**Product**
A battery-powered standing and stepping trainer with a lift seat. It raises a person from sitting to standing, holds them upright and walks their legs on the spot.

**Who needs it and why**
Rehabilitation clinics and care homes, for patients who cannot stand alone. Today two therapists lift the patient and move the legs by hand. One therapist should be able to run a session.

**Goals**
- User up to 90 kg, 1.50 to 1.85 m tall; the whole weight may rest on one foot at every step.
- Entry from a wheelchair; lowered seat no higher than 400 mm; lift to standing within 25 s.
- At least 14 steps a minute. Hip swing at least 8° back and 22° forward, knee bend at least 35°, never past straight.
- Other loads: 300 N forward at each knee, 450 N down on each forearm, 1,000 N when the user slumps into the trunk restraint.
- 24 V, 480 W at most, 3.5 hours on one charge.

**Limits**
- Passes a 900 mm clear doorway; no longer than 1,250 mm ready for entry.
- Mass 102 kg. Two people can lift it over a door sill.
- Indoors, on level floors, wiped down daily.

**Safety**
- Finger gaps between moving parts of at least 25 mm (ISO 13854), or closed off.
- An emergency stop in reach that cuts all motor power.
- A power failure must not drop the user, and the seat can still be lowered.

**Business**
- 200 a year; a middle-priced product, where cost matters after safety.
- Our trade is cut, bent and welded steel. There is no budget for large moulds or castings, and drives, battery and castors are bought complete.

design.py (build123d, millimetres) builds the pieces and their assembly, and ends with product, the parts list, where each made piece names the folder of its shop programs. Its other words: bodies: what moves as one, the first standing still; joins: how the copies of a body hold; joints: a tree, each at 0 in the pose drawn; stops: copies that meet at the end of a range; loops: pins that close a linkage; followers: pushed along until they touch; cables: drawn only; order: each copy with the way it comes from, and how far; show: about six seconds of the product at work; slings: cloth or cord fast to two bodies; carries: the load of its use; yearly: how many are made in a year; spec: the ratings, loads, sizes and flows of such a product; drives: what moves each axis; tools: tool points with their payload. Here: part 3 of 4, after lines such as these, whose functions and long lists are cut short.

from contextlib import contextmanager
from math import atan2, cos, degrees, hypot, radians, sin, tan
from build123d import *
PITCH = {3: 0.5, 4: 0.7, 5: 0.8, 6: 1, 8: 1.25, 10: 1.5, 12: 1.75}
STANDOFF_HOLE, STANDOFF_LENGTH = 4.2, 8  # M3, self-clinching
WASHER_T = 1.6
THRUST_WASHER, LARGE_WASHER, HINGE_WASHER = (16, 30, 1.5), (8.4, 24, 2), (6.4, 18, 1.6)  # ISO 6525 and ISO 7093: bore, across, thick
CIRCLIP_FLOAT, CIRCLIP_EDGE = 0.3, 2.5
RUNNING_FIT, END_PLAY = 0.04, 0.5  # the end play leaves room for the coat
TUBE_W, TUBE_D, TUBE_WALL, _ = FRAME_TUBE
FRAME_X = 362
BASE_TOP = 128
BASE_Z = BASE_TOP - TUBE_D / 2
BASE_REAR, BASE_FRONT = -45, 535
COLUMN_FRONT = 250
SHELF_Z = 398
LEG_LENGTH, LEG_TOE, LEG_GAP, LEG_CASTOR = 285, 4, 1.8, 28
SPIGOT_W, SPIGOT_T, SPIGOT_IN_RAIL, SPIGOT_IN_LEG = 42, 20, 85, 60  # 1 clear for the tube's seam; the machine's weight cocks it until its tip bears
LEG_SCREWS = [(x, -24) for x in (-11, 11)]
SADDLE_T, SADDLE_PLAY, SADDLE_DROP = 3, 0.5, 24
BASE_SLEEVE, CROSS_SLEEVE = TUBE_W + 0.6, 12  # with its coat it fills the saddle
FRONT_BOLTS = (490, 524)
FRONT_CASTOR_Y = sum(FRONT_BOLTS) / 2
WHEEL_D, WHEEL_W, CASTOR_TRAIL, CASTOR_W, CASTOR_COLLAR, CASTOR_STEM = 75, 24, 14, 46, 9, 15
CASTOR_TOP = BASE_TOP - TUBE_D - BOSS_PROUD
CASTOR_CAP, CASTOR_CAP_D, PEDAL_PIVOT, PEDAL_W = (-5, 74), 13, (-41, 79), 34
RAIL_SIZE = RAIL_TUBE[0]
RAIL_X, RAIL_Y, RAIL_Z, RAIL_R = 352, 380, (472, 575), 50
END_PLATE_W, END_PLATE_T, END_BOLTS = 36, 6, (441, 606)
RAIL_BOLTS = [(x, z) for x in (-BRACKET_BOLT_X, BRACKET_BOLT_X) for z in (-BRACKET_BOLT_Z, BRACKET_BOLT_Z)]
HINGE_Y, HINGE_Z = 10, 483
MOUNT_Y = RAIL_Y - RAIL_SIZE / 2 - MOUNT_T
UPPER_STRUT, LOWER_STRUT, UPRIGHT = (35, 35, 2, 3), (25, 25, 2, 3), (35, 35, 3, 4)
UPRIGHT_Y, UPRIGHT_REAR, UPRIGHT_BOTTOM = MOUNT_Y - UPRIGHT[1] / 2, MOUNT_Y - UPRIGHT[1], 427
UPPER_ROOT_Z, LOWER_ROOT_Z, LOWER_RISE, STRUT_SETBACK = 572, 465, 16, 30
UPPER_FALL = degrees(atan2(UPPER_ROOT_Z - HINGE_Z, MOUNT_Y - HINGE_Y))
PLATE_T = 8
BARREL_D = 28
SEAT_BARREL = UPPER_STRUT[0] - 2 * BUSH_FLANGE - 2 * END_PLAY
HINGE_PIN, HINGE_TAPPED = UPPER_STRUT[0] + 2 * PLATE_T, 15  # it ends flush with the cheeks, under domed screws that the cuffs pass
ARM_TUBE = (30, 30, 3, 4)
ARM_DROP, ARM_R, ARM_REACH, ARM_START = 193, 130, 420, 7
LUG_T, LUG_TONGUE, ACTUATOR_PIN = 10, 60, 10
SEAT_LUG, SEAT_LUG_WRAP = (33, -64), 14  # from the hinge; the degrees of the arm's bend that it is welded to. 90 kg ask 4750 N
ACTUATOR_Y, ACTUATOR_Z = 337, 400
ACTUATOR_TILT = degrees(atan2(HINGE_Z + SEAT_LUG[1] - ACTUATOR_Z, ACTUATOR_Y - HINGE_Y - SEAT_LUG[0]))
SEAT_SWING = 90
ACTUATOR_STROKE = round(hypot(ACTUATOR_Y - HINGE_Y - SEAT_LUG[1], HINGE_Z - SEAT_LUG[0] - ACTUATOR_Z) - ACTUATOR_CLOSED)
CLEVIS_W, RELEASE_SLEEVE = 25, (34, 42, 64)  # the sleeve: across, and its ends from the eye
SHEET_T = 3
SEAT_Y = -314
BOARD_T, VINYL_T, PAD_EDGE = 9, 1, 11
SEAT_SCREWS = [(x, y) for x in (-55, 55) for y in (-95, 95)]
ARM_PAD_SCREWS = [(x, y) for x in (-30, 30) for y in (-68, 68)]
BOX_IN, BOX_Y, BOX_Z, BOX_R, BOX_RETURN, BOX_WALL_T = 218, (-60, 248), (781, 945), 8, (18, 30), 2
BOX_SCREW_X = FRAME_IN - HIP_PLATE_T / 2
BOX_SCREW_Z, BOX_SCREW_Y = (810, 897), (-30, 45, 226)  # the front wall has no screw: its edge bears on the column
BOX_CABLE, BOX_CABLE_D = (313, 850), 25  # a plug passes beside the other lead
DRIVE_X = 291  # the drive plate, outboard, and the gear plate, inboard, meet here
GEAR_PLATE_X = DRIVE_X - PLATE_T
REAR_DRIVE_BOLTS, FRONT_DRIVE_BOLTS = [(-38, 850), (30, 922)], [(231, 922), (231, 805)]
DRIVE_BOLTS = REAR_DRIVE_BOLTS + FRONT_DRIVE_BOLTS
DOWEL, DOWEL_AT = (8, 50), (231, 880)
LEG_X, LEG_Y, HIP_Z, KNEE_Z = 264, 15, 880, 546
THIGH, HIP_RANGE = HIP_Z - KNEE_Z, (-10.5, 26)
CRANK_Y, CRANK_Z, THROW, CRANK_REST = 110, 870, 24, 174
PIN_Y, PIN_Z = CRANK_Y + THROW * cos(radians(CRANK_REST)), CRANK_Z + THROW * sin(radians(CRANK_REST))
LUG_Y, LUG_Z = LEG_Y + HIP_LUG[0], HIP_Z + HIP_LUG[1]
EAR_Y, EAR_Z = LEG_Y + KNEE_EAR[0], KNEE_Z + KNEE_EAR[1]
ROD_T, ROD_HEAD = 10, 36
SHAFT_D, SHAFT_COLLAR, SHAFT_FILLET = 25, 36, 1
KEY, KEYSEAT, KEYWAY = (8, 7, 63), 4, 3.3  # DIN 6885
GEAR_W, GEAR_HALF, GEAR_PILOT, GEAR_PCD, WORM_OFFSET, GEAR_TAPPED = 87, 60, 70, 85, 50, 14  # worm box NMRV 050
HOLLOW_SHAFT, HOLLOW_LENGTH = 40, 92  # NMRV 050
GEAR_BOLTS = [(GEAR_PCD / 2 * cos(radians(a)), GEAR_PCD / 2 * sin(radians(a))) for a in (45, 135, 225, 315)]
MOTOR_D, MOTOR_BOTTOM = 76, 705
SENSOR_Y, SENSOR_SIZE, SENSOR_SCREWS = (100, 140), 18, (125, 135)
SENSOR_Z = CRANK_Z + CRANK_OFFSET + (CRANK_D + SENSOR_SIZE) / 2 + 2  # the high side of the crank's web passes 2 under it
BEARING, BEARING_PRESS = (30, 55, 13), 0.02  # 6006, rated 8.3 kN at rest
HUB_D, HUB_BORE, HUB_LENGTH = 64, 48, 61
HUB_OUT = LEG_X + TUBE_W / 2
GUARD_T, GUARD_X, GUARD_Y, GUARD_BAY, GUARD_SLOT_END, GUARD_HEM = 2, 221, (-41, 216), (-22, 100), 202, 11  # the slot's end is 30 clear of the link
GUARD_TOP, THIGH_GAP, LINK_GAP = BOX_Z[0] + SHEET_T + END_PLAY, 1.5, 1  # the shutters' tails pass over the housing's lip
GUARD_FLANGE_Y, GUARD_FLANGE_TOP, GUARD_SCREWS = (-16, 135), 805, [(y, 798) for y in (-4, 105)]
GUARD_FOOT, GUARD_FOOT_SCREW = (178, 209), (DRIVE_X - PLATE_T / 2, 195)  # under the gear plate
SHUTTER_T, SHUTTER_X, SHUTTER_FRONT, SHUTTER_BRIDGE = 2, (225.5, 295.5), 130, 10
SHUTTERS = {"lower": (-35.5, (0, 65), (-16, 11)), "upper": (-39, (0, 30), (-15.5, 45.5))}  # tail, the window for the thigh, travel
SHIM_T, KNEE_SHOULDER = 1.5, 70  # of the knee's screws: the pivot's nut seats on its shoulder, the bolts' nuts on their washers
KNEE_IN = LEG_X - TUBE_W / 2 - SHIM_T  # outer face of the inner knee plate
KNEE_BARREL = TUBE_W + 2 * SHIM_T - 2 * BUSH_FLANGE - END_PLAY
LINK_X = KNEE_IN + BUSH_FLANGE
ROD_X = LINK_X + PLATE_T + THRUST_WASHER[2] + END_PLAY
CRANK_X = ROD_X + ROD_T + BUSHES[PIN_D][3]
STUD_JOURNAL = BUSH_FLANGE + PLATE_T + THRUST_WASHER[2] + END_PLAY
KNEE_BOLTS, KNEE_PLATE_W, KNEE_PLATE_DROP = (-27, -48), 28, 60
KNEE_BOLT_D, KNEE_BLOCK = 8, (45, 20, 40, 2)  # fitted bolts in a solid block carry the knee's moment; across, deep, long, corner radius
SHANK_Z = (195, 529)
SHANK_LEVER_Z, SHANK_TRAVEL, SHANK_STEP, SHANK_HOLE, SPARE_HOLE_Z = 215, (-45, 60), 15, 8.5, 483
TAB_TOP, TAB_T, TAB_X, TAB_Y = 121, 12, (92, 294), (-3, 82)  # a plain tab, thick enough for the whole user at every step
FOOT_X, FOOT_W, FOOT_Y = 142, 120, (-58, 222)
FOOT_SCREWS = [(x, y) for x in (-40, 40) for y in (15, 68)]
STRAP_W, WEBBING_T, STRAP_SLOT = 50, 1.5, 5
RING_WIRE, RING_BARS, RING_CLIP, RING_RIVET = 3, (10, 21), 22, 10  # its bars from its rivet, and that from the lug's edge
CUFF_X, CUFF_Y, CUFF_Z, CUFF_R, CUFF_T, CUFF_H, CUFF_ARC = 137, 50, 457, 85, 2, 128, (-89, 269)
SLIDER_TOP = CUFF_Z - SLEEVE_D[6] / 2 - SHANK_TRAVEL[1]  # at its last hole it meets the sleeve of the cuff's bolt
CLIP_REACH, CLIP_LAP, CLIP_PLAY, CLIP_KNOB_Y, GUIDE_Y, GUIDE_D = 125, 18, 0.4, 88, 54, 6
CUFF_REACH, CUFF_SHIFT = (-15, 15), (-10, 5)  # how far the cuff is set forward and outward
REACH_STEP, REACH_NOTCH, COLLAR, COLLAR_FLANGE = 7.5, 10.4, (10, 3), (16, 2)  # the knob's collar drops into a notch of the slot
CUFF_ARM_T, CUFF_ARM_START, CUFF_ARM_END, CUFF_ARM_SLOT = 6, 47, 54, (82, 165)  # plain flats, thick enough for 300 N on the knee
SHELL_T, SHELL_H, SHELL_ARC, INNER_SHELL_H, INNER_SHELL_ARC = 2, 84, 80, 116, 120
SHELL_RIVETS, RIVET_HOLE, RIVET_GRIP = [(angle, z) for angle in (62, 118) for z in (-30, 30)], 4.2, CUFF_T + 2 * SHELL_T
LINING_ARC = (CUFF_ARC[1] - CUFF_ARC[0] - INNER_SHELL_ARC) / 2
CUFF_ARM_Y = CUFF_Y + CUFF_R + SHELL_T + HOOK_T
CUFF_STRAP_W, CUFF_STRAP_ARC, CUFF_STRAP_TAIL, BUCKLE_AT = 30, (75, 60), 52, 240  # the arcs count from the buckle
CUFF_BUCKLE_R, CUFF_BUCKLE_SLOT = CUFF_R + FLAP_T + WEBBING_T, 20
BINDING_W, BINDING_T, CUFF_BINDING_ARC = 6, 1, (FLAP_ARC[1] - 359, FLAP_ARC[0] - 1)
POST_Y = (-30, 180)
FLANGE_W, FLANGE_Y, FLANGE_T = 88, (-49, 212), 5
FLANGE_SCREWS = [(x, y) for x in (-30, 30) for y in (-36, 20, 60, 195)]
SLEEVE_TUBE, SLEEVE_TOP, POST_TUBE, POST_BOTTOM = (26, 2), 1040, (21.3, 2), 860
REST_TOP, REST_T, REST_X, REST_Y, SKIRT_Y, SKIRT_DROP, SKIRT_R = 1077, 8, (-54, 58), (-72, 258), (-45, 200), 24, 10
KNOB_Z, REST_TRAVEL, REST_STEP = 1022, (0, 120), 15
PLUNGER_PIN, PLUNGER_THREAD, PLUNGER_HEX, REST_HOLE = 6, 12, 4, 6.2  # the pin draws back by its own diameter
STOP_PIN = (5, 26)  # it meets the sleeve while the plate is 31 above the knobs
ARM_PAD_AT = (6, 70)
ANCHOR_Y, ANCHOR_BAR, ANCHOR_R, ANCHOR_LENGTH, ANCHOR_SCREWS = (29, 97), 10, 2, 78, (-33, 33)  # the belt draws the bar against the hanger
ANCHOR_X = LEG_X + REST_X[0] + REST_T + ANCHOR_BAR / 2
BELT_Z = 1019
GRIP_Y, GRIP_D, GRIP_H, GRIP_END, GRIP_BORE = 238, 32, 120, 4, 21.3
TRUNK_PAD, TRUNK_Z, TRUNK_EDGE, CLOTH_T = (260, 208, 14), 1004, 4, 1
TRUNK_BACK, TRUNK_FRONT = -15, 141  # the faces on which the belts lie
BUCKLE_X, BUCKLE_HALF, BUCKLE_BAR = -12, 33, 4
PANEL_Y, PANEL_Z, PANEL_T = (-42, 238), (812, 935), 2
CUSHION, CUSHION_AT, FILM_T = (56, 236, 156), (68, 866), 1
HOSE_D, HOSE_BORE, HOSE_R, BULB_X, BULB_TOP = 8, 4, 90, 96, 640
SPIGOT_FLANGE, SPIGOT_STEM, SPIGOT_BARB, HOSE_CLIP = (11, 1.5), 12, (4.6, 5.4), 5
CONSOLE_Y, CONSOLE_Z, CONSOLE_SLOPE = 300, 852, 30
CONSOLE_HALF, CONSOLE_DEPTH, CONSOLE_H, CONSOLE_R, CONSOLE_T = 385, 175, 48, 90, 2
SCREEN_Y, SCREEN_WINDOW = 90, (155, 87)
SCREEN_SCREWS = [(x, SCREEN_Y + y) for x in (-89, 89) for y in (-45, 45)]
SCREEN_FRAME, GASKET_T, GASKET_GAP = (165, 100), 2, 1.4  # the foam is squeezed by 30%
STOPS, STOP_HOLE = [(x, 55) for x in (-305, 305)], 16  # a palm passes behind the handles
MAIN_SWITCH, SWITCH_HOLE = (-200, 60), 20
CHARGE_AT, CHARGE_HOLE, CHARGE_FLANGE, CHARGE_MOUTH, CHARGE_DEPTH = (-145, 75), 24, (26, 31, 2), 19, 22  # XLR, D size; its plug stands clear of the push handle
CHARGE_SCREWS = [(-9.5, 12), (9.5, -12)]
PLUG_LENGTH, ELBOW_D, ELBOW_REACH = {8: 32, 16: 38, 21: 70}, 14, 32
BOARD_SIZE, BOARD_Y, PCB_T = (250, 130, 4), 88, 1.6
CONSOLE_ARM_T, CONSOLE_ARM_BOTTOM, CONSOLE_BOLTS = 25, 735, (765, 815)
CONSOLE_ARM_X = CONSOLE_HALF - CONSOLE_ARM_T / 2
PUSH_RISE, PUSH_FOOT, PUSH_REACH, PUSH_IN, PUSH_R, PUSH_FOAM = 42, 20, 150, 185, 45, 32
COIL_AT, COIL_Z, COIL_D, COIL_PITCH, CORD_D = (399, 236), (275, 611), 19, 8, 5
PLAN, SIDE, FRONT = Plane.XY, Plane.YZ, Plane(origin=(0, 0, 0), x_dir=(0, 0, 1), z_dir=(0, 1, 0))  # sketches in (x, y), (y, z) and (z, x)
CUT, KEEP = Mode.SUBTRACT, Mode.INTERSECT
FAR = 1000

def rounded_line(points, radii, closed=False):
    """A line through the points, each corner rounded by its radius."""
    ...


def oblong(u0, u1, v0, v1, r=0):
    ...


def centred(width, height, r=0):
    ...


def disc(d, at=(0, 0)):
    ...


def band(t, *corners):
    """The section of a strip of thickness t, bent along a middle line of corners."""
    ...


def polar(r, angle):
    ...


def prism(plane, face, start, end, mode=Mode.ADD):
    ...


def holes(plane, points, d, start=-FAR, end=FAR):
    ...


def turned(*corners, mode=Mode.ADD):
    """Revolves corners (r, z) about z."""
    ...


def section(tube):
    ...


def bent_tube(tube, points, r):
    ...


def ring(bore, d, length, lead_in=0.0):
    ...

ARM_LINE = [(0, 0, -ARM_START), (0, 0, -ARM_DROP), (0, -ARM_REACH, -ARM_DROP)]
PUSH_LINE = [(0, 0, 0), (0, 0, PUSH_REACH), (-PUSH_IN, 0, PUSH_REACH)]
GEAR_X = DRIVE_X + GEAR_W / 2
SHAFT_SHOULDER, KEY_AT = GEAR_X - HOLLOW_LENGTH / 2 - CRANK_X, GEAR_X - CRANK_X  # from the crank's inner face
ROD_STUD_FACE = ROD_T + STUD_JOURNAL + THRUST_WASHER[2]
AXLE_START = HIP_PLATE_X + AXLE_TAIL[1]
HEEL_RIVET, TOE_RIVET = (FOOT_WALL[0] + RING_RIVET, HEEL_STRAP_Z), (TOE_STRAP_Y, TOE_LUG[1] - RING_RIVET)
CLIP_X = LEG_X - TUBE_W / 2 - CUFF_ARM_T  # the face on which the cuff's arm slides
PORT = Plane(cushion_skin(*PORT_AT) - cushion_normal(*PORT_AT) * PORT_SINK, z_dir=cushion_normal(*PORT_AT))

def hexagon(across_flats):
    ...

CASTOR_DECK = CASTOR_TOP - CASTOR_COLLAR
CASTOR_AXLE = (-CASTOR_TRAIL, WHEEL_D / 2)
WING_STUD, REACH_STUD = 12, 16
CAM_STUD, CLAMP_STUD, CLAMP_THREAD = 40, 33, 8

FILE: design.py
def make_belt_buckle():
    """y = 0 is the side that lies on the pad."""
    half, t = STRAP_W / 2, WEBBING_T
    with BuildPart() as piece:
        prism(FRONT, centred(STRAP_W + 9, 2 * BUCKLE_HALF - 2 * BUCKLE_BAR, 3), -10, 0)
        prism(FRONT, centred(STRAP_W + 9, 2 * BUCKLE_HALF), -t - BUCKLE_BAR, -t)
        for hand in (1, -1):
            prism(FRONT, Pos(0, hand * (BUCKLE_HALF - BUCKLE_BAR - 2)) * centred(STRAP_W + 1, 4), -FAR, FAR, CUT)
            holes(FRONT, [(hand * (half + 8), 2)], 22)
        fillet([e for e in piece.edges().filter_by(Axis.Z) if abs(e.center().Z) < 1 and abs(abs(e.center().X) - BUCKLE_HALF + BUCKLE_BAR) < 0.01], BUCKLE_BAR / 2 - 0.01)
    return piece.part


def make_cuff_buckle():
    with BuildPart() as piece:
        prism(SIDE, centred(2 * (CUFF_BUCKLE_SLOT + BUCKLE_BAR) + STRAP_SLOT, CUFF_STRAP_W + 8, 4), 0, BUCKLE_BAR)
        prism(SIDE, centred(24, CUFF_STRAP_W + 2, 5), 4, 8)
        for y in (-CUFF_BUCKLE_SLOT, CUFF_BUCKLE_SLOT):
            prism(SIDE, Pos(y, 0) * centred(STRAP_SLOT, CUFF_STRAP_W + 1, 1), -FAR, FAR, CUT)
        for at in ((-6, -8), (-6, 8), (6, -8), (6, 8)):
            prism(SIDE, disc(4, at), 8, 9)
    return piece.part


def make_hand_grip():
    with BuildPart() as piece:
        turned((GRIP_BORE / 2, 0), (GRIP_D / 2, 0), (GRIP_D / 2, GRIP_H, 3), (0, GRIP_H), (0, GRIP_H - GRIP_END), (GRIP_BORE / 2, GRIP_H - GRIP_END))
    return piece.part


def make_push_foam():
    with BuildPart() as piece:
        bent_tube((PUSH_FOAM, (PUSH_FOAM - GRIP_BORE) / 2), [(0, 0, PUSH_REACH - PUSH_R - 2), PUSH_LINE[1], (-PUSH_IN - GRIP_END, 0, PUSH_REACH)], PUSH_R)
        prism(SIDE, disc(PUSH_FOAM - 3, (0, PUSH_REACH)), -PUSH_IN - GRIP_END + 1, -PUSH_IN)
    return piece.part


CUSHION_X = BOX_IN - PANEL_T - CUSHION[0] / 2
HOSE_START = Vector(CUSHION_X, *CUSHION_AT) + PORT.origin + PORT.z_dir * SPIGOT_FLANGE[1]
HOSE_KNEE = HOSE_START + PORT.z_dir * ((BULB_X - HOSE_START.X) / PORT.z_dir.X)
BULB_Y = HOSE_KNEE.Y
HOSE_LINE = [HOSE_START, HOSE_KNEE, Vector(BULB_X, BULB_Y, BULB_TOP - 10)]


def make_hose_spigot():
    (d, t), (stem, barb), r = SPIGOT_FLANGE, SPIGOT_BARB, HOSE_BORE / 2
    tip = t + SPIGOT_STEM
    with BuildPart() as piece:
        turned((r - 0.7, 0), (d / 2, 0), (d / 2, t), (stem / 2, t), (stem / 2, tip - 4), (barb / 2, tip - 4), (r - 0.2, tip), (r - 0.7, tip))
    return piece.part


def make_hose_clip():
    return ring(HOSE_D - 0.4, HOSE_D + 0.6, HOSE_CLIP)


def air_hose(hand):
    path = rounded_line([(hand * p.X, p.Y, p.Z) for p in HOSE_LINE[::-1]], [0, HOSE_R, 0])
    with BuildPart() as piece:
        sweep(Pos(path.start_point()) * section((HOSE_D, (HOSE_D - HOSE_BORE) / 2)), path)
    return piece.part


def make_right_air_hose():
    return air_hose(1)


def make_left_air_hose():
    return air_hose(-1)


def make_hand_bulb():
    with BuildPart() as piece:
        turned((HOSE_D / 2 - 0.2, 0), (9, 0, 2), (9, -7, 2), (6, -8), (7, -15, 10), (22, -44, 34), (17, -72, 15), (0, -72), (0, -69), (14.5, -69, 12), (19, -44, 31), (HOSE_D / 2 - 0.2, -15))
    return piece.part


def make_touchscreen():
    """z = 0 is the inside of the console's top."""
    ears = CONSOLE_T - STANDOFF_LENGTH
    with BuildPart() as piece:
        prism(PLAN, centred(SCREEN_WINDOW[0] - 1, SCREEN_WINDOW[1] - 1, 2), -GASKET_GAP, CONSOLE_T)
        prism(PLAN, centred(*SCREEN_FRAME), -11, -GASKET_GAP)
        prism(PLAN, centred(187, SCREEN_FRAME[1], 3), ears - PCB_T, ears)
        holes(PLAN, [(x, y - SCREEN_Y) for x, y in SCREEN_SCREWS], 3.2)
    return piece.part


def make_stop_button():
    r = STOP_HOLE / 2
    with BuildPart() as piece:
        turned((0, -28), (r - 1, -28), (r - 1, -10), (r, -10), (r, 0), (11, 0), (11, 5), (8, 5), (8, 10), (15, 11), (15, 20, 5), (0, 21))
    return piece.part


def make_main_switch():
    r, barb = SWITCH_HOLE / 2 - 0.1, -CONSOLE_T - 0.1
    with BuildPart() as piece:
        turned((0, -14), (r - 0.5, -14), (r + 0.5, barb), (r, barb), (r, 0), (11.5, 0), (11.5, 2, 1.5), (8.3, 2), (8.3, 5, 2), (0, 5))
        turned((r - 2, -14), (r - 1.2, -14), (r - 1.2, -0.5), (r - 2, -0.5), mode=CUT)
        for angle in (30, 90, 150):
            prism(PLAN, Rot(0, 0, angle) * centred(FAR, 1) - disc(2 * r - 4), -FAR, -0.5, CUT)
    return piece.part


def make_panel_nut(d):
    with BuildPart() as piece:
        prism(PLAN, hexagon(d + 3), 0, 3)
        Hole(d / 2)
    return piece.part


def make_socket(d):
    """z = 0 is the panel's outer face; the plug screws on from +z."""
    with BuildPart() as piece:
        turned((0, -9), (d / 2, -9), (d / 2, 0), (d / 2 + 1.5, 0), (d / 2 + 1.5, 2), (d / 2, 2), (d / 2, 7), (0, 7))
    return piece.part


def make_plug(d):
    r, end = d / 2, PLUG_LENGTH[d]
    with BuildPart() as piece:
        turned((0, 7), (r, 7), (r, 2), (r + 1.5, 2), (r + 1.5, 11), (r - 1, 12), (r - 1, 0.75 * end), (0.65 * r, 0.8 * end), (0.65 * r, end), (0, end))
        holes(PLAN, [polar(r + 1.7, a) for a in range(0, 360, 20)], 1.2, 5, 12)
    return piece.part


def make_power_plug(d):
    r, end = d / 2, PLUG_LENGTH[d]
    with BuildPart() as piece:
        turned((0, 7), (r, 7), (r, 2), (r + 2.5, 2), (r + 2.5, 12), (r + 2, 13), (r + 2, 40), (r, 41), (r, 43), (r + 2, 44), (r + 1.5, end - 8), (0.65 * r, end), (0, end))
        holes(PLAN, [polar(r + 2.6, a) for a in range(0, 360, 30)], 3, 16, 37)
    return piece.part


def make_elbow_plug(d):
    """Its ribbed tail points to +x."""
    r, end, body = d / 2, PLUG_LENGTH[d], ELBOW_D / 2
    with BuildPart() as piece:
        turned((0, 7), (r, 7), (r, 2), (body, 2), (body, end, 2), (0, end))
        prism(SIDE, disc(ELBOW_D - 3, (0, end - body)), 0, 14)
        prism(SIDE, disc(7, (0, end - body)), 0, ELBOW_REACH)
        for x in range(16, ELBOW_REACH, 4):
            prism(SIDE, disc(10, (0, end - body)), x, x + 2)
    return piece.part


def make_dust_cap(d):
    """It hangs open on its tether, whose ring is stretched over the socket's flange."""
    r = d / 2 + 1.5
    with BuildPart() as piece:
        prism(PLAN, disc(2 * r + 5), 0, 1.5)
        prism(Plane.XZ, band(1.5, (r, 0.75), (r + 14, 0.75, 10), (r + 14, 16)), -2.5, 2.5)
        prism(SIDE, disc(2 * r, (0, 14 + r)), r + 12, r + 19)
        holes(SIDE, [(0, 14 + r)], d, r + 14, FAR)
        holes(PLAN, [(0, 0)], 2 * r - 0.3)
    return piece.part


def make_charge_socket():
    """z = 0 is the face of its flange's gasket."""
    w, h, t = CHARGE_FLANGE
    with BuildPart() as piece:
        prism(PLAN, centred(w, h, 3.5), 0, t)
        prism(PLAN, disc(CHARGE_HOLE - 0.4), -CHARGE_DEPTH, 0)
        holes(PLAN, [(0, 0)], CHARGE_MOUTH, -4, t)
        holes(PLAN, [polar(4, a) for a in (0, 180, 270)], 2.4, -14, 0)
        holes(PLAN, CHARGE_SCREWS, 3.2)
    return piece.part


def make_charge_cap():
    r, wall = CHARGE_MOUTH / 2 + 0.3, 1.5
    with BuildPart() as piece:
        turned((0, 0), (r - wall, 0), (r - wall, -5), (r - 0.8, -5), (r, -4), (r, 0), (r + 2, 0), (r + 2, 2.5, 1), (0, 2.5))
        prism(PLAN, oblong(-4, 4, -r - 10, 0, 3), 1, 2.5)
    return piece.part


def make_handset():
    with BuildPart() as piece:
        prism(PLAN, centred(38, 80, 12), 0, 16)
        fillet(piece.edges().group_by(Axis.Z)[-1], 4)
        for at in [(x, y) for x in (-8, 8) for y in (-20, 0, 20)]:
            prism(PLAN, disc(10, at), 16, 17)
    return piece.part


COIL_R = (COIL_D - CORD_D) / 2


def make_coiled_cord():
    path = Edge.make_helix(COIL_PITCH, COIL_Z[1] - COIL_Z[0], COIL_R)
    with BuildPart() as piece:
        sweep(Plane(path @ 0, z_dir=path % 0) * disc(CORD_D), path, is_frenet=True)
    return piece.part


# ================= Where each copy stands, in the order of assembly
PLACES, BODIES, JOINS, ORDER = {}, {"frame": []}, [], []
JOINTS, LOOPS, FOLLOWERS, STOPS_AT, DRIVES, SLINGS, CABLES = [], [], [], [], [], [], []
BENCH = [ORDER]
UP, DOWN, FORE, AFT, ACROSS = Vector(0, 0, 1), Vector(0, 0, -1), Vector(0, 1, 0), Vector(0, -1, 0), Vector(1, 0, 0)
SIDES = {1: "right", -1: "left"}
FLIP = {1: Location(), -1: Rot(0, 180, 0)}  # a piece that is alike above and below is turned over for the left side
SPIN = {1: Location(), -1: Rot(0, 0, 180)}


def xyz(v):
    return [round(c, 4) for c in Vector(v)]


def aimed(point, z_way, x_way=None):
    return Location(Plane(point, x_dir=x_way, z_dir=z_way))


def stand(name, place, body="frame", **joins):
    """Adds a copy; weld=[copies] and the like join it to those."""
    PLACES.setdefault(name, []).append(place)
    copy = f"{name}-{len(PLACES[name])}"
    BODIES.setdefault(body, []).append(copy)
    JOINS.extend([copy, other, how] for how, others in joins.items() for other in others)
    return copy


def put(copies, way, travel):
    how = {"in_place": way} if isinstance(way, str) else {"path": [xyz(move) for move in way]} if isinstance(way, list) else {"from": xyz(way), "travel": travel}
    BENCH[-1].append({"put": list(copies), **how})


def fit(name, place, way, travel=40, body="frame", **joins):
    copy = stand(name, place, body, **joins)
    put([copy], way, travel)
    return copy


def fasten(name, points, way, travel=30, body="frame", **joins):
    """Screws, nuts or washers on their seats; way points from the seat to the head."""
    copies = [stand(name, aimed(p, way), body, **joins) for p in points]
    put(copies, way, travel)
    return copies


@contextmanager
def group(name, way, travel=0):
    BENCH.append([])
    yield
    ORDER.append({"group": name, "steps": BENCH.pop()})
    put(["@" + name], way, travel)


def joint(name, kind, on, moves, at, axis, **more):
    JOINTS.append({"name": name, "type": kind, "on": on, "moves": moves, "at": xyz(at), "axis": xyz(axis), **more})


def cable(d, *points, finish="black rubber"):
    """A lead through (point, direction) pairs on the frame."""
    CABLES.append({"d": d, "finish": finish, "through": [["frame", xyz(p), xyz(Vector(way).normalized())] for p, way in points]})


def leg_place(s):
    return Pos(s * FRAME_X, BASE_REAR, BASE_Z) * Rot(0, 0, -s * LEG_TOE)


def weld_side_frame(s):
    x, side, inward = s * FRAME_X, SIDES[s], ACROSS * -s
    with group(f"{side} side frame", UP, 200):
        rail = fit("Base rail", Pos(x, 0, BASE_Z), UP)
        columns = fit(f"{side.title()} hoop", Pos(x, 0, 0), UP, weld=[rail])
        bolts = [(RAIL_X, z) for z in END_BOLTS] + [(CONSOLE_ARM_X, z) for z in CONSOLE_BOLTS]
        fasten("Column sleeve", [(s * bolt_x, COLUMN_FRONT - TUBE_D, z) for bolt_x, z in bolts], FORE, weld=[columns])  # dressed flush
        fit("Battery shelf" if s > 0 else "Shelf tube", Pos(x, 0, SHELF_Z), inward, 60, weld=[columns])
        fit("Brace", Pos(x, 0, 0), inward, 60, weld=[rail, columns])
        fit("Rear saddle", Pos(x, 0, BASE_Z), UP, weld=[rail])
        fit("Loop handle", Pos(x, 0, 0), AFT, weld=[columns])
        fit("Hip plate", Pos(s * BOX_SCREW_X, 0, 0), inward, weld=[columns])
        fit("Castor boss", Pos(x, FRONT_CASTOR_Y, CASTOR_TOP), DOWN, weld=[rail])  # dressed flush on top
        fasten("Base sleeve", [(x - s * BASE_SLEEVE / 2, y, BASE_Z) for y in FRONT_BOLTS], -inward, TUBE_W + 5, weld=[rail])  # dressed to the sleeve's ends


def fit_castor(name, place, braked):
    centre, axle = place.position, place * Pos(0, *CASTOR_AXLE) * Rot(0, 90, 0)
    parts = [stand("Castor stem", place), stand("Castor fork", place, f"{name} fork"), stand("Castor axle", axle, f"{name} fork"), stand("Castor wheel", axle, f"{name} wheel")]
    parts += [stand("Castor cap", place * aimed((s * CASTOR_W / 2, *CASTOR_CAP), ACROSS * s), f"{name} fork") for s in SIDES]
    put(parts + [stand("Castor pedal", place, f"{name} fork") for _ in range(braked)], DOWN, 30)
    joint(f"{name} swivel", "hinge", "frame", f"{name} fork", centre + UP * CASTOR_DECK, UP)
    joint(f"{name} wheel", "hinge", f"{name} fork", f"{name} wheel", axle.position, ACROSS)


def build_base():
    with group("front member", UP, 60):
        member = fit("Front member", Pos(0, 0, BASE_Z), UP)
        for s in SIDES:
            fit("Front saddle", Pos(s * FRAME_X, 0, BASE_Z), UP, weld=[member])
    with group("cross rails", FORE, 60):
        lower = fit("Cross rail", Pos(0, 0, RAIL_Z[0]), UP)
        post = fit("Rail post", Pos(0, RAIL_Y, RAIL_Z[0] + RAIL_SIZE / 2), UP, weld=[lower])
        upper = fit("Cross rail", Pos(0, 0, RAIL_Z[1]), UP, weld=[post])
        for rail, row in zip((lower, upper), RAIL_Z):
            fasten("Rail sleeve", [(x, RAIL_Y - RAIL_SIZE / 2, row + z) for x, z in RAIL_BOLTS], FORE, 35, weld=[rail])  # dressed flush
        for s in SIDES:
            fit("Rail end plate", Pos(s * RAIL_X, COLUMN_FRONT, 0), AFT, weld=[lower, upper])
    for s, side in SIDES.items():
        x, leg, half = s * FRAME_X, leg_place(s), TUBE_W / 2 + SADDLE_PLAY + SADDLE_T
        fasten("Screw M6x65", [(x + s * half, y, BASE_Z) for y in FRONT_BOLTS], ACROSS * s, 70)
        fasten("Capped nut M6", [(x - s * half, y, BASE_Z) for y in FRONT_BOLTS], ACROSS * -s)
        fasten("Screw M8x45", [(s * RAIL_X, COLUMN_FRONT + END_PLATE_T, z) for z in END_BOLTS], FORE, 45)
        fasten("Lock nut M8", [(s * RAIL_X, COLUMN_FRONT - TUBE_D, z) for z in END_BOLTS], AFT)
        back = Plane(leg).y_dir * -1
        with group(f"{side} rear leg", AFT, SPIGOT_IN_RAIL + 10):
            tube = fit("Rear leg", leg, UP)
            fit("Leg spigot", Pos(x, BASE_REAR, BASE_TOP - TUBE_WALL - SPIGOT_T / 2) * FLIP[s], -back, SPIGOT_IN_LEG + 10, weld=[tube])
            castor_at = (leg * Pos(0, LEG_CASTOR - LEG_LENGTH, CASTOR_TOP - BASE_Z)).position
            fit("Castor boss", Pos(castor_at), DOWN, weld=[tube])  # dressed flush on top
            fit("Leg plug", leg * Pos(0, -LEG_LENGTH, 0) * Rot(90, 0, 0), back, press=[tube])
        fasten("Screw M6x16", [(x + dx, y, BASE_TOP + SADDLE_T) for dx, y in LEG_SCREWS], UP)
        fit_castor(f"{side} rear", Pos(castor_at.X, castor_at.Y, 0), True)
        fit_castor(f"{side} front", Pos(x, FRONT_CASTOR_Y, 0) * Rot(0, 0, 180), False)


def close_stud(seat, way, body, nut="Lock nut M8"):
    fasten("Large washer", [seat], way, 15, body)
    fasten(nut, [Vector(seat) + way * LARGE_WASHER[2]], way, 15, body)


def from_crank_pin(x, foot):
    """The place of a bar that reaches from the crank pin to foot."""
    return Pos(x, PIN_Y, PIN_Z) * Rot(degrees(atan2(foot[1] - PIN_Z, foot[0] - PIN_Y)), 0, 0)


def build_crank_drive(s):
    side, out, back = SIDES[s], ACROSS * s, s * (DRIVE_X + PLATE_T)
    crank = f"{side} crank"
    plate = fit("Drive plate", Pos(s * (DRIVE_X + PLATE_T / 2), 0, 0), UP)
    carrier = fit("Gear plate", Pos(s * (DRIVE_X - PLATE_T / 2), 0, 0), -out, weld=[plate])
    fasten("Drive spacer", [(back, y, z) for y, z in REAR_DRIVE_BOLTS], out, weld=[plate])
    fasten("Gear spacer", [(s * DRIVE_X, y, z) for y, z in FRONT_DRIVE_BOLTS], out, weld=[carrier])
    fasten("Locating pin", [(s * GEAR_PLATE_X, *DOWEL_AT)], out, weld=[carrier])
    axle = fit("Hip axle", aimed((s * AXLE_START, LEG_Y, HIP_Z), -out), out, 90, press=[plate])
    hub = aimed((s * CRANK_X, CRANK_Y, CRANK_Z), out, (0, *polar(-1, CRANK_REST)))
    motor = [stand("Gearmotor case", Pos(s * GEAR_X, CRANK_Y, CRANK_Z)), stand("Gearmotor shaft", hub * Pos(0, 0, SHAFT_SHOULDER), crank)]
    put(motor, out, 60)
    fasten("Cable gland M12", [(s * GEAR_X, CRANK_Y + WORM_OFFSET, MOTOR_BOTTOM)], DOWN, 15)
    fasten("Screw M8x20", [(s * GEAR_PLATE_X, CRANK_Y + y, CRANK_Z + z) for y, z in GEAR_BOLTS], -out, 25)
    fit("Home switch", Pos(s * (GEAR_PLATE_X - SENSOR_SIZE / 2), 0, SENSOR_Z), -out)
    fasten("Cap screw M3x25", [(s * (GEAR_PLATE_X - SENSOR_SIZE), y, SENSOR_Z) for y in SENSOR_SCREWS], -out)
    with group(crank, -out, HOLLOW_LENGTH + 25):
        shaft = fit("Crankshaft", hub, out, body=crank)
        fit("Key", hub * Pos(SHAFT_D / 2 - KEYSEAT, 0, KEY_AT), Plane(hub).x_dir, 12, crank)
    fit("Circlip 25", hub * Pos(0, 0, SHAFT_SHOULDER + HOLLOW_LENGTH + CIRCLIP_FLOAT), out, 10, crank, snap=[shaft])
    joint(crank, "hinge", "frame", crank, hub.position, ACROSS)
    # 100 W at 1800 rpm through 225 : 1, 8 turns and so 16 steps a minute; the worm is the brake. The peak is what the board's comparator lets through, just under 7 A.
    DRIVES.append({"joint": crank, "by": motor, "rated": 50, "peak": 60, "speed": 48, "brake": True})
    return axle


def hang_thigh(s, axle):
    side, out = SIDES[s], ACROSS * s
    crank, thigh, rod, link = (f"{side} {body}" for body in ("crank", "thigh", "hip rod", "knee link"))
    hip, knee, inner, width = Pos(s * LEG_X, LEG_Y, HIP_Z), Vector(s * LEG_X, LEG_Y, KNEE_Z), HUB_OUT - HUB_LENGTH, BEARING[2]
    on_hip = lambda x, way=out: aimed((s * x, LEG_Y, HIP_Z), way)
    lug_at, ear_at = (LUG_Y, LUG_Z), (EAR_Y, EAR_Z)
    with group(thigh, -out, HUB_LENGTH + 10):
        limb = fit("Thigh", hip, UP, body=thigh)
        hub = fit("Hip hub", on_hip(inner), UP, body=thigh, weld=[limb])
        barrel = fit("Knee barrel", aimed(knee - out * (KNEE_BARREL / 2), out), DOWN, body=thigh, weld=[limb])
        lug = fit("Thigh lug", Pos(s * (CRANK_X + PLATE_T / 2), LEG_Y, HIP_Z), FORE, body=thigh, weld=[limb])
        for way, x in ((1, HUB_OUT - width), (-1, inner + width)):
            seat = on_hip(x, out * way)
            put([stand("Bearing outer ring", seat, thigh, press=[hub]), stand("Bearing inner ring", seat)], out * way, 20)
            fasten("Bush", [knee + out * (way * KNEE_BARREL / 2)], out * way, body=thigh, press=[barrel])
        fasten("Link bush", [(s * (CRANK_X + PLATE_T), *lug_at)], out, 15, thigh, press=[lug])
        with group(rod, -out, 30):
            bar = fit("Hip rod", from_crank_pin(s * (ROD_X + ROD_T / 2), lug_at), UP, body=rod)
            stud = fit("Rod stud", aimed((s * ROD_X, *lug_at), out), out, body=rod, press=[bar], weld=[bar])
            fasten("Pin bush", [(s * (ROD_X + ROD_T), PIN_Y, PIN_Z)], out, body=rod, press=[bar])
            fasten("Thrust washer", [(s * (ROD_X + ROD_T), *lug_at)], out, body=rod)
        fasten("Thrust washer", [(s * (ROD_X + ROD_T + STUD_JOURNAL), *lug_at)], out, 10, rod)
        fasten("Circlip 15", [(s * (ROD_X + ROD_STUD_FACE + CIRCLIP_FLOAT), *lug_at)], out, 10, rod, snap=[stud])
    fit("Circlip 30", on_hip(inner - CIRCLIP_FLOAT, -out), -out, 10, snap=[axle])
    fasten("Thrust washer", [(s * (LINK_X + PLATE_T + THRUST_WASHER[2]), PIN_Y, PIN_Z)], -out, body=crank)
    with group(link, -out, 30):
        bar = fit("Knee link", from_crank_pin(s * (LINK_X + PLATE_T / 2), ear_at), UP, body=link)
        fasten("Link bush", [(s * LINK_X, *eye) for eye in ((PIN_Y, PIN_Z), ear_at)], -out, body=link, press=[bar])
    close_stud((s * (ROD_X - END_PLAY - STUD_JOURNAL), PIN_Y, PIN_Z), -out, crank)
    joint(f"{side} hip", "hinge", "frame", thigh, hip.position, ACROSS, range=list(HIP_RANGE))
    for bar, x, body, foot in ((rod, ROD_X + ROD_T / 2, thigh, lug_at), (link, LINK_X + PLATE_T / 2, f"{side} shank", ear_at)):
        joint(f"{bar} eye", "hinge", crank, bar, (s * x, PIN_Y, PIN_Z), ACROSS)
        LOOPS.append({"between": [bar, body], "at": xyz((s * x, *foot)), "axis": xyz(ACROSS)})
    return limb


def close_hip_floor(s, thigh):
    """Guard and shutters go up over the knee's end of thigh and link."""
    side, out, leaves = SIDES[s], ACROSS * s, {}
    with group(f"{side} hip floor", DOWN, GUARD_FLANGE_TOP - KNEE_Z + BARREL_D):
        guard = fit(f"{side.title()} crank guard", Location(), UP)
        for layer, (name, (_, window, travel)) in enumerate(SHUTTERS.items()):
            body, z = f"{side} {name} shutter", GUARD_TOP + (layer + 0.5) * SHUTTER_T
            leaves[name] = fit(f"{name.title()} shutter", Pos(0, 0, z) * FLIP[s], AFT, SHUTTER_FRONT - GUARD_Y[0] + 10, body)
            joint(body, "slide", "frame", body, (s * LEG_X, sum(window) / 2, z), FORE, range=list(travel))
            FOLLOWERS.append({"joint": body, "between": [leaves[name], thigh], "pushed": True})
    fasten("Screw M4x8", [(s * (DRIVE_X + PLATE_T + GUARD_T), y, z) for y, z in GUARD_SCREWS], out, 15)
    fasten("Screw M4x10", [(s * GUARD_FOOT_SCREW[0], GUARD_FOOT_SCREW[1], GUARD_TOP - GUARD_T)], DOWN, 15)
    STOPS_AT.append({"joint": f"{side} lower shutter", "at": SHUTTERS["lower"][2][1], "between": [leaves["lower"], guard]})

def strap_foot(sole, rivet, loop, body):
    """Two rings, whose loops point that way from their rivets, and the strap between them."""
    rings, middle = [], sole.position + Vector(0, *rivet)
    for hand in SIDES:
        out = ACROSS * hand
        rings.append(fit("Strap ring", aimed(middle + out * (FOOT_W / 2), out.cross(loop), out), out, 10, body))
        fasten("Rivet", [middle + out * (FOOT_W / 2 + RING_WIRE)], out, 12, body)
    fit("Foot strap", aimed(middle + loop * RING_BARS[1], ACROSS.cross(loop), ACROSS), "threaded", body=body, tie=rings)


def hang_shank(s):
    side, out = SIDES[s], ACROSS * s
    shank, foot, lever, x, rear = f"{side} shank", f"{side} foot", f"{side} shank lever", s * LEG_X, LEG_Y - TUBE_D / 2
    with group(shank, DOWN, 40):
        tube = fit("Shank", Pos(x, LEG_Y, 0), UP, body=shank)
        fasten("Weld nut M8", [(x, rear + TUBE_D, SHANK_LEVER_Z)], FORE, body=shank, weld=[tube])
        fit("Knee block", Pos(x, LEG_Y, 0), UP, KNEE_BLOCK[2] + 5, shank, weld=[tube])
        sleeve = fasten("Cuff sleeve", [(x, rear, CUFF_Z)], FORE, body=shank, weld=[tube])[0]  # dressed flush
        with group(foot, DOWN, SLIDER_TOP - SHANK_Z[0] + 10):
            tab = fit("Foot tab", Pos(0, 0, TAB_TOP - TAB_T / 2) * FLIP[s], UP, body=foot)
            slider = fit("Shank slider", Pos(x, LEG_Y, 0), UP, body=foot, weld=[tab])  # 6 mm fillet all round
            sole = Pos(s * FOOT_X, 0, TAB_TOP)
            fit("Footplate", sole, UP, body=foot)
            fasten("Screw M5x12", [(s * FOOT_X + dx, y, TAB_TOP + SHEET_T) for dx, y in FOOT_SCREWS], UP, 15, foot)
            strap_foot(sole, HEEL_RIVET, AFT, foot)
            strap_foot(sole, TOE_RIVET, UP, foot)
        clamp = fit("Clamp lever", Pos(x, rear, SHANK_LEVER_Z) * Rot(90, 0, 0), AFT, body=lever)
    for way in (1, -1):
        fit("Knee shim", Pos(x + way * s * (TUBE_W + SHIM_T) / 2, LEG_Y, KNEE_Z), out * way, 20, shank)
    cheek = TUBE_W / 2 + SHIM_T + PLATE_T
    fit("Outer knee plate", Pos(x + s * (cheek - PLATE_T / 2), LEG_Y, KNEE_Z), out, body=shank)
    with group(f"{side} knee ear", -out, 30):
        ear = fit("Inner knee plate", Pos(x - s * (cheek - PLATE_T / 2), LEG_Y, KNEE_Z), UP, body=shank)
        fit("Link stud", aimed((x - s * cheek, EAR_Y, EAR_Z), out), out, body=shank, press=[ear], weld=[ear])
    fasten("Washer M8", [(x - s * cheek, LEG_Y, KNEE_Z + z) for z in KNEE_BOLTS], -out, 15, shank)
    fasten("Knee bolt", [(x - s * (cheek + WASHER_T), LEG_Y, KNEE_Z + z) for z in KNEE_BOLTS], -out, 85, shank)
    fasten("Washer M6", [(x + s * cheek, LEG_Y, KNEE_Z + z) for z in KNEE_BOLTS], out, 15, shank)
    fasten("Capped nut M6", [(x + s * (cheek + WASHER_T), LEG_Y, KNEE_Z + z) for z in KNEE_BOLTS], out, body=shank)
    fasten("Knee screw", [(x - s * cheek, LEG_Y, KNEE_Z)], -out, 90, shank)
    fasten("Capped nut M10", [(x + s * (KNEE_SHOULDER - cheek), LEG_Y, KNEE_Z)], out, body=shank)
    fasten("Thrust washer", [(s * (LINK_X + PLATE_T), EAR_Y, EAR_Z)], out, 20, shank)
    close_stud((s * (KNEE_IN + STUD_JOURNAL), EAR_Y, EAR_Z), out, shank, "Capped nut M8")
    joint(f"{side} knee", "hinge", f"{side} thigh", shank, (x, LEG_Y, KNEE_Z), -ACROSS, range=[-0.1, 43])
    # The lever's stud pins the slider in one of its holes. It is unscrewed from the weld nut and then pulled out
    drawn = 360 * round(CLAMP_STUD / PITCH[8] + 1)
    joint(lever, "screw", shank, lever, (x, rear, SHANK_LEVER_Z), AFT, pitch=PITCH[8], range=[0, drawn], comes_out=True)
    joint(f"{side} shank length", "slide", shank, foot, (x, LEG_Y, SHANK_LEVER_Z), UP, range=list(SHANK_TRAVEL), comes_out=True, after={lever: drawn}, holds_by=[clamp, slider])
    STOPS_AT.append({"joint": f"{side} shank length", "at": SHANK_TRAVEL[1], "between": [slider, sleeve]})


def fit_cuff(s):
    side, out, level, centre = SIDES[s], ACROSS * s, Pos(0, 0, CUFF_Z) * FLIP[s], Pos(s * CUFF_X, CUFF_Y, CUFF_Z)
    shank, arm, body = f"{side} shank", f"{side} cuff arm", f"{side} cuff"
    rear, front = LEG_Y - TUBE_D / 2 - SHEET_T, LEG_Y + TUBE_D / 2 + CLIP_PLAY
    with group(f"{side} cuff clip", -out, TUBE_W):
        clip = fit("Cuff clip", level, UP, body=shank)
        for y in (rear, front):
            fit("Cuff lap", level * Pos(LEG_X, y, 0), out, body=shank, weld=[clip])
    fit("Cam lever", Pos(s * LEG_X, rear, CUFF_Z) * Rot(90, 0, 0), AFT, 45, shank)
    fasten("Lock nut M6", [(s * LEG_X, front + SHEET_T, CUFF_Z)], FORE, 15, shank)
    with group(arm, [FORE * (CLIP_KNOB_Y + CUFF_REACH[0] - GUIDE_Y), -out * 20]):  # the pin's head goes in through the first notch
        bar = fit("Cuff arm", level, UP, body=arm)
        pin = fasten("Guide pin", [(s * (CLIP_X + CUFF_ARM_T + CLIP_PLAY), GUIDE_Y, CUFF_Z)], out, 15, arm, weld=[bar])[0]
    knob, seat = f"{side} reach knob", Vector(s * (CLIP_X + CUFF_ARM_T + COLLAR_FLANGE[1]), CLIP_KNOB_Y, CUFF_Z)
    with group(knob, out, REACH_STUD + 5):
        side_knob = fit("Reach knob", aimed(seat, out, UP), out, body=knob)
        collar = fit("Index collar", aimed(seat, -out), -out, REACH_STUD + 5, knob)  # with high-strength threadlocker
    with group(body, AFT - out, 15):
        shell = fit("Cuff shell", centre, UP, body=body)
        fit("Shell hook", Pos(s * CUFF_X, CUFF_ARM_Y, CUFF_Z), FORE, body=body, weld=[shell])
        cuff = fit("Cuff", centre, AFT, body=body)
        inner = fit("Inner cuff shell", centre, UP, CUFF_H + 10, body, glue=[cuff])
        for angle, z in SHELL_RIVETS:
            way = Vector(*polar(1, angle))
            fasten("Rivet", [centre.position + way * (CUFF_R + SHELL_T) + UP * z], way, body=body)
        fit("Knee pad", centre, AFT, 20, body, glue=[inner])
        for start in (CUFF_ARC[0], CUFF_ARC[1] - LINING_ARC):
            fit("Cuff lining", centre * Rot(0, 0, start), UP, CUFF_H + 10, body, glue=[cuff])
        for way in (UP, DOWN):
            fit("Cuff binding", centre * Pos(way * ((CUFF_H - BINDING_W) / 2)) * FLIP[s], way, 15, body, sew=[cuff])
        flap = fit("Cuff flap", centre * FLIP[s], AFT, body=body, sew=[cuff])  # sewn along one edge; the other closes with hook-and-loop
        clasp = centre * FLIP[s] * Rot(0, 0, BUCKLE_AT)
        buckle = fit("Cuff buckle", clasp * Pos(CUFF_BUCKLE_R, 0, 0), AFT, body=body)
        fit("Fixed cuff strap", clasp, "threaded", body=body, sew=[cuff], tie=[buckle])
        fit("Pull cuff strap", clasp, "threaded", body=body, sew=[flap], tie=[buckle])  # pulled tight and laid down with hook-and-loop
    front_knob = fit("Wing knob", aimed((s * CUFF_X, CUFF_ARM_Y + CUFF_ARM_T, CUFF_Z), FORE, (1, 0, 0.4)), FORE, 15, body)
    undone, reach = 360 * (COLLAR[1] / PITCH[6] + 1), [CUFF_REACH[0], CUFF_REACH[1] + (REACH_NOTCH - GUIDE_D) / 2]
    joint(knob, "screw", arm, knob, seat, out, pitch=PITCH[6], range=[0, 360 * REACH_STUD / PITCH[6]], comes_out=True)
    joint(f"{body} reach", "slide", shank, arm, (s * CLIP_X, CLIP_KNOB_Y, CUFF_Z), FORE, range=reach, after={knob: undone}, holds_by=[collar, clip])
    joint(f"{body} width", "slide", arm, body, (s * CUFF_X, CUFF_ARM_Y, CUFF_Z), out, range=list(CUFF_SHIFT), holds_by=[front_knob, bar])
    STOPS_AT.extend({"joint": f"{body} reach", "at": end, "between": [stud, clip]} for end, stud in zip(reach, (pin, side_knob)))
    STOPS_AT.append({"joint": f"{body} width", "at": CUFF_SHIFT[0], "between": [front_knob, bar]})


def build_leg(s):
    side, out = SIDES[s], ACROSS * s
    with group(f"{side} leg", -out, 95):
        close_hip_floor(s, hang_thigh(s, build_crank_drive(s)))
        hang_shank(s)
        fit_cuff(s)
    fasten("Washer M8", [(s * GEAR_PLATE_X, y, z) for y, z in DRIVE_BOLTS], -out, 15)
    fasten("Cap screw M8x55", [(s * (GEAR_PLATE_X - WASHER_T), y, z) for y, z in DRIVE_BOLTS], -out, 60)
    with group(f"{side} hip housing", -out, 130):
        housing = fit(f"{side.title()} hip housing", Location(), UP)
        wall = fit("Hip wall", Pos(s * (BOX_IN + BOX_WALL_T / 2), 0, 0), -out, weld=[housing])
        fasten("Weld nut M5", [(s * (LEG_X + x), y, BOX_Z[1] - SHEET_T) for x, y in FLANGE_SCREWS], DOWN, 15, weld=[housing])
    x = s * BOX_SCREW_X
    fasten("Screw M4x10", [(x, BOX_Y[0], z) for z in BOX_SCREW_Z], AFT, 15)
    fasten("Screw M4x10", [(x, y, BOX_Z[1]) for y in BOX_SCREW_Y], UP, 15)
    fasten("Cable bushing", [(s * BOX_CABLE[0], BOX_Y[1], BOX_CABLE[1])], FORE, 15, snap=[housing])
    return wall


def build_pad(name, place, screws, body, label, plate_t, screw):
    with group(label, UP, 30):
        board = fit(f"{name} board", place, UP, body=body)
        fasten("Tee nut", [(place * Pos(x, y, BOARD_T)).position for x, y in screws], UP, body=body, press=[board])
        foam = fit(f"{name} foam", place, UP, body=body, glue=[board])
        fit(f"{name} cover", place, UP, 60, body, glue=[board, foam])  # also stapled under the board
    fasten(screw, [(place * Pos(x, y, -plate_t)).position for x, y in screws], DOWN, 15, body)


def build_seat():
    hinge, cheek, arm_top = Pos(0, HINGE_Y, HINGE_Z), UPPER_STRUT[0] / 2, HINGE_Z - ARM_DROP + ARM_TUBE[1] / 2
    with group("seat bracket", AFT, 60):
        upright = fit("Seat upright", Pos(0, UPRIGHT_Y, 0), UP)
        cap = fit("Upright cap", Pos(0, UPRIGHT_Y, UPRIGHT_BOTTOM), DOWN, weld=[upright])
        fit("Actuator lug", Pos(0, ACTUATOR_Y, ACTUATOR_Z), DOWN, LUG_TONGUE + 10, weld=[cap])
        upper = fit("Upper strut", hinge * Rot(UPPER_FALL, 0, 0), UP, weld=[upright])
        fit("Lower strut", Pos(0, UPRIGHT_REAR, LOWER_ROOT_Z) * Rot(-LOWER_RISE, 0, 0), ACROSS, 60, weld=[upright, upper])
        for z, carrier in zip(RAIL_Z, (upright, upper)):
            fit("Seat mount", Pos(0, MOUNT_Y, z), FORE, weld=[carrier])
        for s in SIDES:
            fit("Hinge cheek", hinge * Pos(s * (cheek + PLATE_T / 2), 0, 0) * Rot(UPPER_FALL, 0, 0), ACROSS * s, weld=[upper])
    bolts = [(x, row + z) for row in RAIL_Z for x, z in RAIL_BOLTS]
    fasten("Screw M6x45", [(x, RAIL_Y + RAIL_SIZE / 2, z) for x, z in bolts], FORE, 50)
    fasten("Capped nut M6", [(x, MOUNT_Y, z) for x, z in bolts], AFT, 15)
    with group("seat arm", AFT, 80):
        arm = fit("Seat arm", hinge, UP, body="seat")
        barrel = fit("Seat barrel", hinge * Pos(-SEAT_BARREL / 2, 0, 0) * Rot(0, 90, 0), UP, body="seat", weld=[arm])
        fit("Seat lug", hinge, FORE, body="seat", weld=[arm])
        deck = Pos(0, SEAT_Y, arm_top + SHEET_T)
        fit("Seat plate", deck, UP, body="seat", weld=[arm])
        for s in SIDES:
            fasten("Bush", [(s * SEAT_BARREL / 2, HINGE_Y, HINGE_Z)], ACROSS * s, body="seat", press=[barrel])
        fit("Arm plug", hinge * Pos(*ARM_LINE[-1]) * Rot(90, 0, 0), AFT, body="seat", press=[arm])
        build_pad("Seat", deck, SEAT_SCREWS, "seat", "seat cushion", SHEET_T, "Screw M6x12")
    fasten("Seat hinge pin", [(-HINGE_PIN / 2, HINGE_Y, HINGE_Z)], ACROSS, HINGE_PIN + 5)
    for s in SIDES:
        fasten("Hinge washer", [(s * HINGE_PIN / 2, HINGE_Y, HINGE_Z)], ACROSS * s, 10)
        fasten("Screw M6x12", [(s * (HINGE_PIN / 2 + HINGE_WASHER[2]), HINGE_Y, HINGE_Z)], ACROSS * s, 15)
    lie, eye = Pos(0, ACTUATOR_Y, ACTUATOR_Z) * Rot(-ACTUATOR_TILT, 0, 0), hinge.position + Vector(0, *SEAT_LUG)
    actuator = [stand("Actuator case", lie, "actuator"), stand("Actuator rod", lie, "actuator rod")]
    put(actuator, DOWN, 60)
    for pin, body in ((lie.position, "actuator"), (eye, "actuator rod")):
        fasten("Actuator screw", [pin + ACROSS * (CLEVIS_W / 2)], ACROSS, 40, body)
        fasten("Lock nut M8", [pin - ACROSS * (CLEVIS_W / 2)], -ACROSS, 15, body)
    joint("seat hinge", "hinge", "frame", "seat", hinge.position, -ACROSS, range=[0, SEAT_SWING + 1])
    joint("actuator pivot", "hinge", "frame", "actuator", lie.position, ACROSS)
    joint("seat lift", "slide", "actuator", "actuator rod", (lie.position + eye) / 2, (eye - lie.position).normalized(), range=[0, ACTUATOR_STROKE])
    LOOPS.append({"between": ["actuator rod", "seat"], "at": xyz(eye), "axis": xyz(ACROSS)})
    DRIVES.append({"joint": "seat lift", "by": actuator, "rated": 6000, "peak": 7000, "speed": 5, "brake": True})
    return lie, deck


def build_rest(s, wall):
    side, out, x = SIDES[s], ACROSS * s, s * LEG_X
    rest = f"{side} forearm rest"
    with group(f"{side} post flange", UP, 30):
        flange = fit("Post flange", Pos(x, 0, BOX_Z[1]), UP)
        sleeves = [fit("Post sleeve", Pos(x, y, 0) * SPIN[s], UP, weld=[flange]) for y in POST_Y]
        for y, sleeve in zip(POST_Y, sleeves):
            fasten("Weld nut M12", [(x - s * SLEEVE_TUBE[0] / 2, y, KNOB_Z)], -out, weld=[sleeve])
    fasten("Screw M5x12", [(x + dx, y, BOX_Z[1] + FLANGE_T) for dx, y in FLANGE_SCREWS], UP, 15)
    with group(rest, UP, SLEEVE_TOP - POST_BOTTOM + 10):
        top = Pos(x, 0, REST_TOP)
        plate = fit(f"{side.title()} rest plate", top, UP, body=rest)
        posts = [fit("Rest post", Pos(x, y, 0) * SPIN[s], DOWN, body=rest, weld=[plate]) for y in POST_Y]
        pins = [fasten("Stop pin", [(x - s * STOP_PIN[1] / 2, y, SLEEVE_TOP + STOP_PIN[0] / 2)], out, 30, rest, press=[post])[0] for y, post in zip(POST_Y, posts)]
        for y, post in zip(POST_Y, posts):
            fasten("Post plug", [(x, y, POST_BOTTOM)], DOWN, 15, rest, press=[post])
        core = fit("Grip post", top * Pos(0, GRIP_Y, 0), UP, body=rest, weld=[plate])
        fit("Hand grip", top * Pos(0, GRIP_Y, 0), UP, GRIP_H, rest, press=[core])
        build_pad("Arm pad", top * Pos(s * ARM_PAD_AT[0], ARM_PAD_AT[1], 0), ARM_PAD_SCREWS, rest, f"{side} arm pad", REST_T, "Screw M6x16")
    knobs = {}
    for y, where in zip(POST_Y, ("rear", "front")):
        name, seat = f"{side} {where} knob", aimed((x - s * SLEEVE_TUBE[0] / 2, y, KNOB_Z), -out)
        knobs[name] = stand("Star knob", seat, name)
        put([stand("Plunger body", seat), knobs[name]], -out, 110)
        joint(name, "slide", "frame", name, seat.position, -out, range=[0, PLUNGER_PIN])
    joint(f"{side} forearm height", "slide", "frame", rest, (x, POST_Y[0], SLEEVE_TOP), UP, range=list(REST_TRAVEL), comes_out=True,
          after=dict.fromkeys(knobs, PLUNGER_PIN), holds_by=[knobs[f"{side} rear knob"], posts[0]])
    STOPS_AT.append({"joint": f"{side} forearm height", "at": REST_TRAVEL[0], "between": [pins[0], sleeves[0]]})
    panel = fit("Cushion panel", Pos(s * (BOX_IN - PANEL_T / 2), 0, 0), -out, 20, glue=[wall])  # self-adhesive loop tape
    with group(f"{side} air cushion", -out, 20):
        back = fit("Cushion back", Pos(s * CUSHION_X, *CUSHION_AT) * SPIN[-s], UP, glue=[panel])  # hook-and-loop
        cushion = fit(f"{side.title()} air cushion", Pos(s * CUSHION_X, *CUSHION_AT), -out, weld=[back])
        way = Vector(s * PORT.z_dir.X, PORT.z_dir.Y, PORT.z_dir.Z)
        spigot = fasten("Hose spigot", [Vector(s * HOSE_START.X, HOSE_START.Y, HOSE_START.Z) - way * SPIGOT_FLANGE[1]], way, weld=[cushion])
        hose = fit(f"{side.title()} air hose", Location(), way, 20, crimp=spigot)  # over the barb, by its ring
        BENCH[-1].append({"put": [stand("Hose clip", aimed(Vector(s * HOSE_START.X, HOSE_START.Y, HOSE_START.Z) + way * 2, way), crimp=[hose])], "along": hose})
        fit("Hand bulb", Pos(s * BULB_X, BULB_Y, BULB_TOP), DOWN, 20, press=[hose])


def fit_belts():
    """Both belts run from one rest to the other. Their sewn loops are put through the hangers' windows and take the anchor bars."""
    rests = {s: f"{side} forearm rest" for s, side in SIDES.items()}
    right, front, back = rests[1], Pos(0, TRUNK_FRONT, BELT_Z), Pos(0, TRUNK_BACK, BELT_Z)
    anchors = {(s, way): stand("Belt anchor", Pos(s * ANCHOR_X, y, BELT_Z), rests[s]) for s in SIDES for way, y in zip((-1, 1), ANCHOR_Y)}

    def sew_pad(level, way):
        middle = level * Pos(0, -way * TRUNK_PAD[2] / 2, TRUNK_Z - BELT_Z)
        inner = fit("Trunk pad cover", middle * Rot(way * 90, 0, 0), UP, body=right)
        fit("Trunk pad foam", middle * Rot(90, 0, 0), FORE * way, body=right, glue=[inner])
        pad = fit("Trunk pad cover", middle * Rot(-way * 90, 0, 0), FORE * way, body=right, sew=[inner])
        for side in SIDES.values():
            fit(f"{side.title()} keeper", level * SPIN[way], FORE * way, body=right, sew=[pad])
        return pad

    def sew_loop(belt, level, way, s):
        loop = fit("Belt loop", level * SPIN[way] * FLIP[s * way], "threaded", body=rests[s], sew=[belt])
        if s < 0:
            SLINGS.append([loop, rests[s], right])

    with group("front trunk pad", "threaded"):
        belt = fit("Front belt", front, "threaded", body=right, sew=[sew_pad(front, 1)])
        for s in SIDES:
            fit("Belt binding", front * Pos(0, WEBBING_T, s * (STRAP_W - BINDING_W) / 2), "threaded", body=right, sew=[belt])
            sew_loop(belt, front, 1, s)
    with group("back trunk pad", UP, 220):
        sew_pad(back, -1)  # it slides on the belts by its keepers
        buckle = fit("Belt buckle", back * Pos(BUCKLE_X, 0, 0), AFT, body=right)
    for s, side in SIDES.items():
        with group(f"{side} rear belt", "threaded"):
            sew_loop(fit(f"{side.title()} rear belt", back, UP, body=right, tie=[buckle]), back, -1, s)
    for s in SIDES:
        for way in SIDES:
            put([anchors[s, way]], [DOWN * 25, ACROSS * (s * 80)], 0)
        fasten("Screw M5x16", [(s * (LEG_X + REST_X[0]), y, BELT_Z + z) for y in ANCHOR_Y for z in ANCHOR_SCREWS], ACROSS * -s, 20, rests[s])


CONSOLE = Pos(0, CONSOLE_Y, CONSOLE_Z) * Rot(CONSOLE_SLOPE, 0, 0)
CONSOLE_UP = Plane(CONSOLE).z_dir


def on_console(points, z):
    return [(CONSOLE * Pos(x, y, z)).position for x, y in points]
